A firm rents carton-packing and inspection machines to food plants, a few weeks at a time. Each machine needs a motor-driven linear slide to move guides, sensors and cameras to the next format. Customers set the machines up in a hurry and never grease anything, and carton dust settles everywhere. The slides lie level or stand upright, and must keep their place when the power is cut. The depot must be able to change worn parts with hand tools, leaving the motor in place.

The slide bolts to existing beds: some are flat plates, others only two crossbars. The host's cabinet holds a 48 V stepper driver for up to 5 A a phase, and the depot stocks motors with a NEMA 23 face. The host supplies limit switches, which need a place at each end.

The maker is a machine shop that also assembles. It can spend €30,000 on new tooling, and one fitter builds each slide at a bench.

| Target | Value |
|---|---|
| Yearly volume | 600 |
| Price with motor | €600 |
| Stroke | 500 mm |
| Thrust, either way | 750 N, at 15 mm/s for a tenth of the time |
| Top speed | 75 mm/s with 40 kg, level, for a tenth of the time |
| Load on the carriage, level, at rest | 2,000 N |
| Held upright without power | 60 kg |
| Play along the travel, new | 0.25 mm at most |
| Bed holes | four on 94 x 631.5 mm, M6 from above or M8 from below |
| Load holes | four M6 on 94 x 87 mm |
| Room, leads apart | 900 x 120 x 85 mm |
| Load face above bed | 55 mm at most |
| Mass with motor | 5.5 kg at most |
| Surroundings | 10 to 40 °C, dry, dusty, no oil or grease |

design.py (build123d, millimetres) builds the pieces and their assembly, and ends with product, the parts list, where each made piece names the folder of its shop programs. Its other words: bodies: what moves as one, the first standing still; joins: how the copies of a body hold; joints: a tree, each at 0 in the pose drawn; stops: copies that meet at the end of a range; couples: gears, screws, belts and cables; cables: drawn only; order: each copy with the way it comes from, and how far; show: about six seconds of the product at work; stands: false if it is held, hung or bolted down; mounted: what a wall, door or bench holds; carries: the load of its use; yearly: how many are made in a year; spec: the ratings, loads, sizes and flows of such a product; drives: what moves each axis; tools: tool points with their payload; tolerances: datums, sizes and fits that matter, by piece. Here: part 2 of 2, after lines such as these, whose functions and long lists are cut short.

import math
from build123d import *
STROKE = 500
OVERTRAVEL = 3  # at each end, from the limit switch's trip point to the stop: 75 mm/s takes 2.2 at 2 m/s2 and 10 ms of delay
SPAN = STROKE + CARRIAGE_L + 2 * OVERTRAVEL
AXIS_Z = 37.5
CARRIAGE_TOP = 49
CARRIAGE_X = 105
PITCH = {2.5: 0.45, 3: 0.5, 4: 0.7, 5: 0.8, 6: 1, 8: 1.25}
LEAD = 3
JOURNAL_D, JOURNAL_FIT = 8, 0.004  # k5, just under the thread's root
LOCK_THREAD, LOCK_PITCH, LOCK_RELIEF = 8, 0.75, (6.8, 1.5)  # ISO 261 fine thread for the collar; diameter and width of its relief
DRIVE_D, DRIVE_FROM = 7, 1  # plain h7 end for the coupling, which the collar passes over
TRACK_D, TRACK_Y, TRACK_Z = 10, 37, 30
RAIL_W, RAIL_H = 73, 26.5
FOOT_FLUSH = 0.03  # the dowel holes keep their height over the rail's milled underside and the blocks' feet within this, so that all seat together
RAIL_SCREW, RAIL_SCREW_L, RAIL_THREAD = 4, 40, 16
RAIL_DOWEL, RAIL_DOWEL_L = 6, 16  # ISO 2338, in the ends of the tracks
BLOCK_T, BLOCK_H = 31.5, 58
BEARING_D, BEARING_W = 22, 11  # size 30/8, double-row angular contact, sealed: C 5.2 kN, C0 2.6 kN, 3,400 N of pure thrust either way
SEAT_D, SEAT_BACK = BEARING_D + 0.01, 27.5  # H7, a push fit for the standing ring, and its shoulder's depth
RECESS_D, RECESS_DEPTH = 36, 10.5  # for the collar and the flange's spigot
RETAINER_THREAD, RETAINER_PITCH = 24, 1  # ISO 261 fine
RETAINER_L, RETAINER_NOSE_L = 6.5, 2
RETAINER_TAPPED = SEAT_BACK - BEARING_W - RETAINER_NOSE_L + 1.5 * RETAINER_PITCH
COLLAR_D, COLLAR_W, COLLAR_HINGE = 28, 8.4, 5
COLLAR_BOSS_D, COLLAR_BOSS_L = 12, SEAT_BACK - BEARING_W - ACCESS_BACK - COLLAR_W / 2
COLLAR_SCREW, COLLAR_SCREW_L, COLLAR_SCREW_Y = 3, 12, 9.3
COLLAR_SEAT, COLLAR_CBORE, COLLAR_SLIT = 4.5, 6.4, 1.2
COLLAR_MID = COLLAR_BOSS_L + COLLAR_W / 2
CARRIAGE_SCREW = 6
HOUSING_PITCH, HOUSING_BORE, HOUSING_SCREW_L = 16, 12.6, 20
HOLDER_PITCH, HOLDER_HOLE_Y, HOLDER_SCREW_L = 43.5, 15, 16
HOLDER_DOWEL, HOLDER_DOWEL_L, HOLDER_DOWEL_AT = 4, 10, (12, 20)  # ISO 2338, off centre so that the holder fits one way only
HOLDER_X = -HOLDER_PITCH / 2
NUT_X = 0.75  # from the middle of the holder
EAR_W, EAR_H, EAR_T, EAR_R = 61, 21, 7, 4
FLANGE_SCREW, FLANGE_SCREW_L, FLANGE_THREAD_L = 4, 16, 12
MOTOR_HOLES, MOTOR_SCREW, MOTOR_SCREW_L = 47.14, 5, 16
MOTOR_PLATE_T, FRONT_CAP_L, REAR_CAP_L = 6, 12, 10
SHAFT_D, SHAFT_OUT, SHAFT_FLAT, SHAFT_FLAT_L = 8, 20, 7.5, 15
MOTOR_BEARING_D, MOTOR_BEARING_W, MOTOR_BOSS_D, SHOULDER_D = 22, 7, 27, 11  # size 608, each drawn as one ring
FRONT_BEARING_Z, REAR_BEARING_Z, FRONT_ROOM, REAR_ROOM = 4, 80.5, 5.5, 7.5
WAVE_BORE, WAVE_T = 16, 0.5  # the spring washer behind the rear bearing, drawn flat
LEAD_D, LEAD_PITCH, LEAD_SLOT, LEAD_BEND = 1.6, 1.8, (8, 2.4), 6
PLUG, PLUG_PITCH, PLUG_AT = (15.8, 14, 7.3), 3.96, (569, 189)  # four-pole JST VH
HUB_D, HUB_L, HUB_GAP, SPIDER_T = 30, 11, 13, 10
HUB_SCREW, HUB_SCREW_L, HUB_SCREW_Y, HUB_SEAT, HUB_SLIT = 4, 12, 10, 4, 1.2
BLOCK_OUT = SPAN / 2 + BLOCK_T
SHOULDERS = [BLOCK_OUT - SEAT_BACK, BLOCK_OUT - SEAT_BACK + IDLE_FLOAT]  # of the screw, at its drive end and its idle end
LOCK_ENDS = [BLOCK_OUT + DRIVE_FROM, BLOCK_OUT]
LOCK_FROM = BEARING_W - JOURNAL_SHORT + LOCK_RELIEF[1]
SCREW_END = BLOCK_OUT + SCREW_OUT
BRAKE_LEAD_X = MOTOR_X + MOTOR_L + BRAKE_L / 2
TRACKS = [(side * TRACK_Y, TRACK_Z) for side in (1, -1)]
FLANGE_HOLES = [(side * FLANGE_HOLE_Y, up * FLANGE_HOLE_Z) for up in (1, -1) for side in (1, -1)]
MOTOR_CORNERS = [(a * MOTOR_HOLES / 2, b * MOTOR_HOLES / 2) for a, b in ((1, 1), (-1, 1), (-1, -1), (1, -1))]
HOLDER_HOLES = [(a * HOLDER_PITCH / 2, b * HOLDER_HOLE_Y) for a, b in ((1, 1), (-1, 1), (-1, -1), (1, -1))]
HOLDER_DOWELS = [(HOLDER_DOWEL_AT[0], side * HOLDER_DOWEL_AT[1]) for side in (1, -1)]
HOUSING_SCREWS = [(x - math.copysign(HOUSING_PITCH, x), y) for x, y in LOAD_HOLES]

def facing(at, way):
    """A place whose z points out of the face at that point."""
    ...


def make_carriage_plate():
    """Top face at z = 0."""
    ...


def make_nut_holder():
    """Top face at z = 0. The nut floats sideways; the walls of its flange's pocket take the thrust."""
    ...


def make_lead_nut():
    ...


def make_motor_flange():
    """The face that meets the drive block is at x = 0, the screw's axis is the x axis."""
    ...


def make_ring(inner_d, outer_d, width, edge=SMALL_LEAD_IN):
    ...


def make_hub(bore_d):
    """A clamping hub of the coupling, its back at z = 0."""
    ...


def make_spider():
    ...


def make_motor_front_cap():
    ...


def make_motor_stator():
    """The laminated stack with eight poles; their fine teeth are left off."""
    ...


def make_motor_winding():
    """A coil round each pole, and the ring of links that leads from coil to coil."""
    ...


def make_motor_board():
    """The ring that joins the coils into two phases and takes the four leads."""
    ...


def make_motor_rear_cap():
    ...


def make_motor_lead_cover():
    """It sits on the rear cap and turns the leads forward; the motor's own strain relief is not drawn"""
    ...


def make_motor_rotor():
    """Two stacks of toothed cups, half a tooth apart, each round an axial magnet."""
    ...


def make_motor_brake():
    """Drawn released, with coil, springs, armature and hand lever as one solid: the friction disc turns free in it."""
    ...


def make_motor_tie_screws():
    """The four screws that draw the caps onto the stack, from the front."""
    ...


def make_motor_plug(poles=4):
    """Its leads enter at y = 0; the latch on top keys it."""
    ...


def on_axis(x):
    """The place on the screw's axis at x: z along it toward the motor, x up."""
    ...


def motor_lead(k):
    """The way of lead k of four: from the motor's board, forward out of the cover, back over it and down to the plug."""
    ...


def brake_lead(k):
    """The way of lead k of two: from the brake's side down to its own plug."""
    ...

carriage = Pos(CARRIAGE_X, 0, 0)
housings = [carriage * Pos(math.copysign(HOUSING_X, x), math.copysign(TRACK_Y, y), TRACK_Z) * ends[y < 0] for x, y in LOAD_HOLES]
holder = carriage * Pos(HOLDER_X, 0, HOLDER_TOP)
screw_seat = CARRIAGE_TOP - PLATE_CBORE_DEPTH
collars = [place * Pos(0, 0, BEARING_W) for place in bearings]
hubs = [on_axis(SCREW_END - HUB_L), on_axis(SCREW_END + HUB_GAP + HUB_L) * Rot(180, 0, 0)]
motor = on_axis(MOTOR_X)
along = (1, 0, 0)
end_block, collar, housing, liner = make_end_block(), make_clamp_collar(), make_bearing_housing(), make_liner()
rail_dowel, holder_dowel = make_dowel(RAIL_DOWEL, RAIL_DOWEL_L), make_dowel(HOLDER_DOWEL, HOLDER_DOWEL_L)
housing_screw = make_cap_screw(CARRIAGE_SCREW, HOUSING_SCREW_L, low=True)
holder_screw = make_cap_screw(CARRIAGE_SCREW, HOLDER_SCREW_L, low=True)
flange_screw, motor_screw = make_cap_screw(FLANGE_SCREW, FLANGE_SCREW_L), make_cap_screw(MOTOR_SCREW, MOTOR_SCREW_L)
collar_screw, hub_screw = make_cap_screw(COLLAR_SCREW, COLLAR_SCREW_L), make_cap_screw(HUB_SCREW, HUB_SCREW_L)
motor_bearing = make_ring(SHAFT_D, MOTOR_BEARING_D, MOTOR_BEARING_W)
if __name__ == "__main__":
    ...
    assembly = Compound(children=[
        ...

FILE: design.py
        *[place * facing((COLLAR_SEAT, -COLLAR_SCREW_Y, COLLAR_MID), along) * collar_screw for place in collars],  # Collar screw
        carriage * Pos(0, 0, CARRIAGE_TOP) * make_carriage_plate(),  # Carriage plate-1
        *[place * housing for place in housings],  # Bearing housing
        *[place * liner for place in housings],  # Liner
        *[carriage * Pos(x, y, screw_seat) * housing_screw for x, y in HOUSING_SCREWS],  # Housing screw
        holder * make_nut_holder(),  # Nut holder-1
        *[holder * Pos(x, y, -HOLDER_DOWEL_L / 2) * holder_dowel for x, y in HOLDER_DOWELS],  # Holder dowel
        *[carriage * Pos(HOLDER_X + x, y, screw_seat) * holder_screw for x, y in HOLDER_HOLES],  # Holder screw
        on_axis(CARRIAGE_X + HOLDER_X + NUT_X) * make_lead_nut(),  # Lead nut-1
        Pos(BLOCK_OUT, 0, AXIS_Z) * make_motor_flange(),  # Motor flange-1
        *[facing((BLOCK_OUT + EAR_T, y, AXIS_Z + z), along) * flange_screw for y, z in FLANGE_HOLES],  # Flange screw
        hubs[0] * make_hub(DRIVE_D),  # Screw hub-1
        hubs[1] * make_hub(SHAFT_D),  # Motor hub-1
        on_axis(SCREW_END + HUB_GAP / 2) * make_spider(),  # Spider-1
        *[place * facing((HUB_SEAT, HUB_SCREW_Y, HUB_L / 2), along) * hub_screw for place in hubs],  # Hub screw
        motor * make_motor_front_cap(),  # Motor front cap-1
        motor * make_motor_stator(),  # Motor stator-1
        motor * make_motor_winding(),  # Motor winding-1
        motor * make_motor_board(),  # Motor board-1
        motor * make_motor_rear_cap(),  # Motor rear cap-1
        motor * make_motor_lead_cover(),  # Motor lead cover-1
        motor * make_motor_brake(),  # Motor brake-1
        motor * make_motor_tie_screws(),  # Motor tie screws-1
        motor * Pos(0, 0, FRONT_BEARING_Z) * motor_bearing,  # Motor front bearing-1
        motor * Pos(0, 0, REAR_BEARING_Z) * motor_bearing,  # Motor rear bearing-1
        motor * Pos(0, 0, REAR_BEARING_Z + MOTOR_BEARING_W) * make_ring(WAVE_BORE, MOTOR_BEARING_D, WAVE_T, WAVE_T / 5),  # Motor wave washer-1
        motor * make_motor_rotor(),  # Motor rotor-1
        *[motor * Pos(x, y, MOTOR_PLATE_T) * motor_screw for x, y in MOTOR_CORNERS],  # Motor screw
        Pos(*PLUG_AT, 0) * make_motor_plug(),  # Motor plug-1
        Pos(BRAKE_LEAD_X, PLUG_AT[1], 0) * make_motor_plug(2),  # Brake plug-1
    ])


def copies(name, count, first=1):
    return [f"{name}-{k}" for k in range(first, first + count)]


def put(names, way=None, travel=None, **more):
    return {"put": names if isinstance(names, list) else [names], **({"from": way, "travel": travel} if way else {}), **more}


def collar_steps(k, way):
    return [{"group": f"collar {k}", "steps": [put(f"Clamp collar-{k}"), put(f"Collar screw-{k}", UP, 25)]}, put(f"@collar {k}", way, 40)]


def male_thread(size, length):
    return [{"male": True, "d": size, "pitch": PITCH[size], "from": [0, 0, 0], "to": [0, 0, -length]}]


def fine_thread(male, size, pitch, start, end):
    return {"male": male, "d": size, "pitch": pitch, "from": start, "to": end}


MOTOR = "two-phase hybrid stepper motor, 60 mm frame (NEMA 24), 1.8 deg, 3.5 N m, 4.2 A, 48 V, with power-off brake 1 N m, 48 V, hand release"
MOTOR_PARTS = ["Motor front cap-1", "Motor stator-1", "Motor winding-1", "Motor board-1", "Motor rear cap-1", "Motor lead cover-1",
               "Motor tie screws-1", "Motor front bearing-1", "Motor rear bearing-1", "Motor wave washer-1", "Motor rotor-1", "Motor brake-1"]
HUB_THREAD = [{"male": False, "d": HUB_SCREW, "pitch": PITCH[HUB_SCREW], "from": [-HUB_SLIT / 2, HUB_SCREW_Y, HUB_L / 2], "to": [-HUB_SCREW_Y, HUB_SCREW_Y, HUB_L / 2]}]
BEARING = f"sealed double-row angular contact ball bearing 30/8-2RS, {JOURNAL_D} x {BEARING_D} x {BEARING_W}"
LOCK_THREADS = [fine_thread(True, LOCK_THREAD, LOCK_PITCH, [0, 0, way * end], [0, 0, way * (shoulder + LOCK_FROM)]) for way, shoulder, end in zip((1, -1), SHOULDERS, LOCK_ENDS)]
UP, DOWN, MOTOR_END, IDLE_END = [0, 0, 1], [0, 0, -1], [1, 0, 0], [-1, 0, 0]
TRAVEL = [side * (STROKE / 2 + OVERTRAVEL) - CARRIAGE_X for side in (-1, 1)]  # from stop to stop
ON_AXIS = [0, 0, AXIS_Z]

product = {
    "name": "Motorised lead screw slide, 500 mm stroke",
    "yearly": 600,
    "pieces": {
        "Rail": {"folder": "rail", "material": "aluminium 6063-T6", "finish": "#9a968c anodised aluminium"},
        "End block": {"folder": "end_block", "material": "aluminium 6061-T6", "finish": "#38383b anodised aluminium",
                      "threads": [fine_thread(False, RETAINER_THREAD, RETAINER_PITCH, [BLOCK_T - RECESS_DEPTH, 0, AXIS_Z], [BLOCK_T - RETAINER_TAPPED, 0, AXIS_Z])]},
        "Bearing retainer": {"folder": "bearing_retainer", "material": "free-cutting steel 11SMnPb30", "finish": "blackened steel",
                             "threads": [fine_thread(True, RETAINER_THREAD, RETAINER_PITCH, [0, 0, RETAINER_NOSE_L], [0, 0, RETAINER_L])]},
        "Clamp collar": {"folder": "clamp_collar", "material": "aluminium 7075-T6", "finish": "black anodised aluminium",
                         "threads": [fine_thread(False, LOCK_THREAD, LOCK_PITCH, [0, 0, 0], [0, 0, COLLAR_BOSS_L + COLLAR_W])]},
        "Carriage plate": {"folder": "carriage_plate", "material": "aluminium 6061-T6", "finish": "#f0f0ee anodised aluminium"},
        "Bearing housing": {"folder": "bearing_housing", "material": "zinc", "finish": "zinc"},
        "Liner": {"folder": "liner", "material": "acetal (POM)", "finish": "#55554f plastic"},
        "Lead nut": {"folder": "lead_nut", "material": "acetal (POM)", "finish": "#e6d59a plastic"},
        "Nut holder": {"folder": "nut_holder", "material": "aluminium 6061-T6", "finish": "aluminium"},
        "Motor flange": {"folder": "motor_flange", "material": "aluminium 6061-T6", "finish": "#48484b anodised aluminium"},
        "Lead screw": {"bought": "rolled trapezoidal lead screw DIN 103 Tr12x3, right hand, 686 long, ends turned 8 k5 and M8x0.75, drive end 7 h7",
                       "material": "stainless steel 304", "finish": "stainless steel", "grams": 449, "threads": LOCK_THREADS},
        "Bearing outer ring": {"bought": BEARING, "material": "steel", "finish": "steel", "grams": 15},
        "Bearing inner ring": {"bought": BEARING, "material": "steel", "finish": "steel", "grams": 5},
        "Rail dowel": {"bought": f"ISO2338 {RAIL_DOWEL}x{RAIL_DOWEL_L}"},
        "Holder dowel": {"bought": f"ISO2338 {HOLDER_DOWEL}x{HOLDER_DOWEL_L}"},
        "Rail screw": {"bought": f"ISO4762 M{RAIL_SCREW}x{RAIL_SCREW_L}", "finish": "zinc steel"},
        "Collar screw": {"bought": f"ISO4762 M{COLLAR_SCREW}x{COLLAR_SCREW_L}"},
        "Hub screw": {"bought": f"ISO4762 M{HUB_SCREW}x{HUB_SCREW_L}"},
        "Flange screw": {"bought": f"ISO4762 M{FLANGE_SCREW}x{FLANGE_SCREW_L}", "finish": "zinc steel"},
        "Motor screw": {"bought": f"ISO4762 M{MOTOR_SCREW}x{MOTOR_SCREW_L}", "finish": "zinc steel"},
        "Housing screw": {"bought": f"low head socket screw DIN 7984 M{CARRIAGE_SCREW}x{HOUSING_SCREW_L}", "material": "steel", "finish": "zinc steel", "threads": male_thread(CARRIAGE_SCREW, HOUSING_SCREW_L)},
        "Holder screw": {"bought": f"low head socket screw DIN 7984 M{CARRIAGE_SCREW}x{HOLDER_SCREW_L}", "material": "steel", "finish": "zinc steel", "threads": male_thread(CARRIAGE_SCREW, HOLDER_SCREW_L)},
        "Screw hub": {"bought": "clamping hub for claw coupling size 14, bore 7, M4 clamp screw", "material": "aluminium", "finish": "aluminium", "grams": 22, "threads": HUB_THREAD},
        "Motor hub": {"bought": "clamping hub for claw coupling size 14, bore 8, M4 clamp screw", "material": "aluminium", "finish": "aluminium", "grams": 22, "threads": HUB_THREAD},
        "Spider": {"bought": "spider for claw coupling size 14, 98 Shore A, 12.5 N m", "material": "TPU", "finish": "red plastic", "grams": 4},
        "Motor front cap": {"bought": MOTOR, "material": "aluminium", "finish": "#6c6c6c paint", "grams": 75},
        "Motor stator": {"bought": MOTOR, "material": "steel", "finish": "#4a4a4a paint", "grams": 730},
        "Motor winding": {"bought": MOTOR, "material": "copper", "finish": "copper", "grams": 130},
        "Motor board": {"bought": MOTOR, "material": "FR4", "finish": "green plastic", "grams": 3},
        "Motor rear cap": {"bought": MOTOR, "material": "aluminium", "finish": "#4a4a4a paint", "grams": 50},
        "Motor lead cover": {"bought": MOTOR, "material": "PA6", "finish": "#3a3a3a plastic", "grams": 2},
        "Motor tie screws": {"bought": MOTOR, "material": "steel", "finish": "zinc steel", "grams": 20},
        "Motor front bearing": {"bought": MOTOR, "material": "steel", "finish": "steel", "grams": 12},
        "Motor rear bearing": {"bought": MOTOR, "material": "steel", "finish": "steel", "grams": 12},
        "Motor wave washer": {"bought": MOTOR, "material": "steel", "finish": "blackened steel", "grams": 1},
        "Motor rotor": {"bought": MOTOR, "material": "steel", "finish": "steel", "grams": 545},
        "Motor brake": {"bought": MOTOR, "material": "steel", "finish": "#3a3a3a paint", "grams": 350},
        "Motor plug": {"bought": "plug JST VHR-4N, four poles, 10 A", "material": "PA6", "finish": "white plastic", "grams": 3},
        "Brake plug": {"bought": "plug JST VHR-2N, two poles, 10 A", "material": "PA6", "finish": "white plastic", "grams": 2},
    },
    "bodies": {
        "frame": ["Rail-1"],
        "spindle": ["Lead screw-1", *copies("Bearing inner ring", 2), *copies("Clamp collar", 2), *copies("Collar screw", 2),
                    "Screw hub-1", "Spider-1", "Motor hub-1", *copies("Hub screw", 2), "Motor rotor-1"],
        "carriage": ["Carriage plate-1", *copies("Bearing housing", 4), *copies("Liner", 4), *copies("Housing screw", 4),
                     "Nut holder-1", *copies("Holder dowel", 2), *copies("Holder screw", 4), "Lead nut-1"],
    },
    "joins": [
        *[[dowel, "Rail-1", "press"] for dowel in copies("Rail dowel", 4)],
        *[[dowel, "Nut holder-1", "press"] for dowel in copies("Holder dowel", 2)],
        *[[ring, "Lead screw-1", "press"] for ring in copies("Bearing inner ring", 2)],
        *[[f"Clamp collar-{k}", "Lead screw-1", "clamp"] for k in (1, 2)],
        *[[f"Liner-{k}", f"Bearing housing-{k}", "snap"] for k in (1, 2, 3, 4)],
        # On their plain h7 ends the hubs hold 5 N m or more, against the motor's 3.5
        ["Screw hub-1", "Lead screw-1", "clamp"],
        ["Motor hub-1", "Motor rotor-1", "clamp"],
    ],
    "joints": [
        {"name": "travel", "type": "slide", "on": "frame", "moves": "carriage", "at": [CARRIAGE_X, 0, TRACK_Z], "axis": MOTOR_END, "range": TRAVEL},
        {"name": "spindle", "type": "hinge", "on": "frame", "moves": "spindle", "at": [SHOULDERS[0], 0, AXIS_Z], "axis": MOTOR_END},
    ],
    "stops": [{"joint": "travel", "at": TRAVEL[0], "between": ["Carriage plate-1", "End block-2"]},
              {"joint": "travel", "at": TRAVEL[1], "between": ["Carriage plate-1", "End block-1"]}],
    "couples": [{"follows": "spindle", "drive": "travel", "ratio": -360 / LEAD, "between": ["Lead screw-1", "Lead nut-1"]}],
    # Rated thrust and top speed do not come together. The dry nut sets the duty: its flanks slide at 11 times the feed, and bear
    # a pv of 0.1 MPa m/s all day, which makes 11 W of heat, or 0.3 for a tenth of the time.
    #   thrust             750 N      500 N      190 N      65 N
    #   all day            6 mm/s     9 mm/s     25 mm/s    75 mm/s
    #   a tenth of it      19 mm/s    29 mm/s    75 mm/s    75 mm/s
    # At 48 V and 30% efficiency the motor has twice that: 1,500 N at 19 mm/s, 1,050 N at 30 and 430 N at 75.
    # The peak is its 3.1 N m at full current and low speed. A run-in nut may let an upright load creep, so the motor has a power-off brake.
    # On a run-in nut of 46% a stall gives 3,000 N. The drive bearing bears 3,400 N, and the screw 3,150 N of buckling on its root alone.
    # Running into a block stays within the bearing's figure up to 60 mm/s; faster moves need the host's limit switches.
    "drives": [{"joint": "travel", "by": ["Motor stator-1", "Motor rotor-1"], "rated": 750, "peak": 1900, "speed": 75, "brake": True}],
    # An upright axis lifts 70 kg, as 750 N.
    "tools": [{"on": "Carriage plate-1", "at": [CARRIAGE_X, 0, CARRIAGE_TOP], "payload_kg": 204}],
    # One supply rail: 48 V DC from the host's cabinet, through its stop contactor, to a fused bipolar microstepping driver of 4.2 A a phase.
    # Home and limit switches are the host's: they go in the blocks' grooves or the rail's slots, and are wired to its driver.
    # The driver reaches the motor through the four-pole 10 A plug and four 0.5 mm2 leads: phase A on white and brown, phase B on blue and black.
    # The brake opens on the same 48 V, which the host switches over two leads with a plug of their own, and cuts whenever the motor has no current.
    # The axis has no encoder, sensor or fan, and no cable moves with the carriage. Screw and carriage run open: the host guards them.
    "cables": [{"d": LEAD_D, "finish": f"{colour} plastic", "through": motor_lead(k)} for k, colour in enumerate(("black", "#8a4526", "white", "#3f66a8"))]
              + [{"d": LEAD_D, "finish": "red plastic", "through": brake_lead(k)} for k in (0, 1)],
    # Every screw and the retainer go in with medium threadlocker.
    # The housings go onto the tracks one by one, and the plate is screwed down on them there, so they take the rail's own pitch.
    # A tommy bar holds each collar while the screw is turned into it, which draws the journal home in its ring.
    # The collar's clamp screw is started at its step, and then tightened through the block
    # The motor hub is clamped on the bench, 9 off the motor's face; the lead screw is turned until its claws plug into the spider.
    "order": [
        put("Rail-1"),
        put(copies("Rail dowel", 2), MOTOR_END, 20),
        put(copies("Rail dowel", 2, 3), IDLE_END, 20),
        *[{"group": f"housing {k}", "steps": [put(f"Bearing housing-{k}"), put(f"Liner-{k}", MOTOR_END, 35)]} for k in (1, 2, 3, 4)],
        *[put(f"@housing {k}", MOTOR_END, 270) for k in (2, 3, 1, 4)],
        {"group": "holder", "steps": [put("Nut holder-1"), put(copies("Holder dowel", 2), UP, 15), put("Lead nut-1", UP, 25)]},
        {"group": "plate", "steps": [put("Carriage plate-1"), put("@holder", DOWN, 30), put(copies("Holder screw", 4), UP, 30)]},
        put("@plate", UP, 30),
        put(copies("Housing screw", 4), UP, 30),
        put("Lead screw-1", IDLE_END, 690, lead=LEAD, at=ON_AXIS),
        {"group": "drive block", "steps": [
            put("End block-1"),
            put(["Bearing outer ring-1", "Bearing inner ring-1"], MOTOR_END, 30),
            put("Bearing retainer-1", MOTOR_END, 20)]},
        put("@drive block", MOTOR_END, 60),
        put(copies("Rail screw", 4), MOTOR_END, 50),
        *collar_steps(1, MOTOR_END),
        put("End block-2", IDLE_END, 40),
        put(copies("Rail screw", 4, 5), IDLE_END, 50),
        put(["Bearing outer ring-2", "Bearing inner ring-2"], IDLE_END, 30),
        *collar_steps(2, IDLE_END),
        put("Screw hub-1", MOTOR_END, 20),
        put("Hub screw-1", UP, 25),
        put("Spider-1", MOTOR_END, 20),
        put("Motor flange-1", MOTOR_END, 45),
        put(copies("Flange screw", 4), MOTOR_END, 65),
        {"group": "motor", "steps": [put(MOTOR_PARTS), put("Motor hub-1", IDLE_END, 20), put("Hub screw-2", UP, 25)]},
        put("@motor", MOTOR_END, 45),
        put(copies("Motor screw", 4), MOTOR_END, 105),
        put("Motor plug-1", UP, 20),  # it comes crimped on the motor's leads
        put("Brake plug-1", UP, 20),  # and this one on the brake's
    ],
    "show": [{"move": {"travel": 100}, "seconds": 1.4, "steady": True},
             {"move": {"travel": -160}, "seconds": 3.5, "steady": True},
             {"move": {"travel": 0}, "seconds": 2.2, "steady": True}],
    "carries": [{"on": ["Carriage plate-1"], "newtons": 2000}],
    "stands": False,
    "mounted": copies("End block", 2),
    "tolerances": {
        "Rail": {"datums": [[0, 0, 0], [SPAN / 2, 0, RAIL_H / 2], [SPAN / 2 - RAIL_DOWEL_L / 4, *TRACKS[0]]],
                 "features": [{"at": [end * (SPAN / 2 - RAIL_DOWEL_L / 4), y, z], "position": 2 * FOOT_FLUSH} for end in (1, -1) for y, z in TRACKS]},
        "End block": {"datums": [[0, 0, RAIL_H / 2], [BLOCK_T / 2, 0, 0], [BLOCK_T - SEAT_BACK + BEARING_W / 2, 0, AXIS_Z]],
                      "features": [{"at": [RAIL_DOWEL_L / 4, *TRACKS[0]], "position": 2 * FOOT_FLUSH}]},
    },
    "spec": {
        "grams": 5300,
        "volts": 48,
        "mates": [["Motor flange-1", "NEMA 23"], ["End block-1", "M8"], ["End block-2", "M8"], *[[name, "M6"] for name in copies("Bearing housing", 4)]],
        "loads": [{"joint": "travel", "newtons": 750}],
        "work": [{"drive": "spindle", "by": "motor", "out": "travel", "travel": STROKE, "newtons": 750, "rated": 2800}],
    },
}
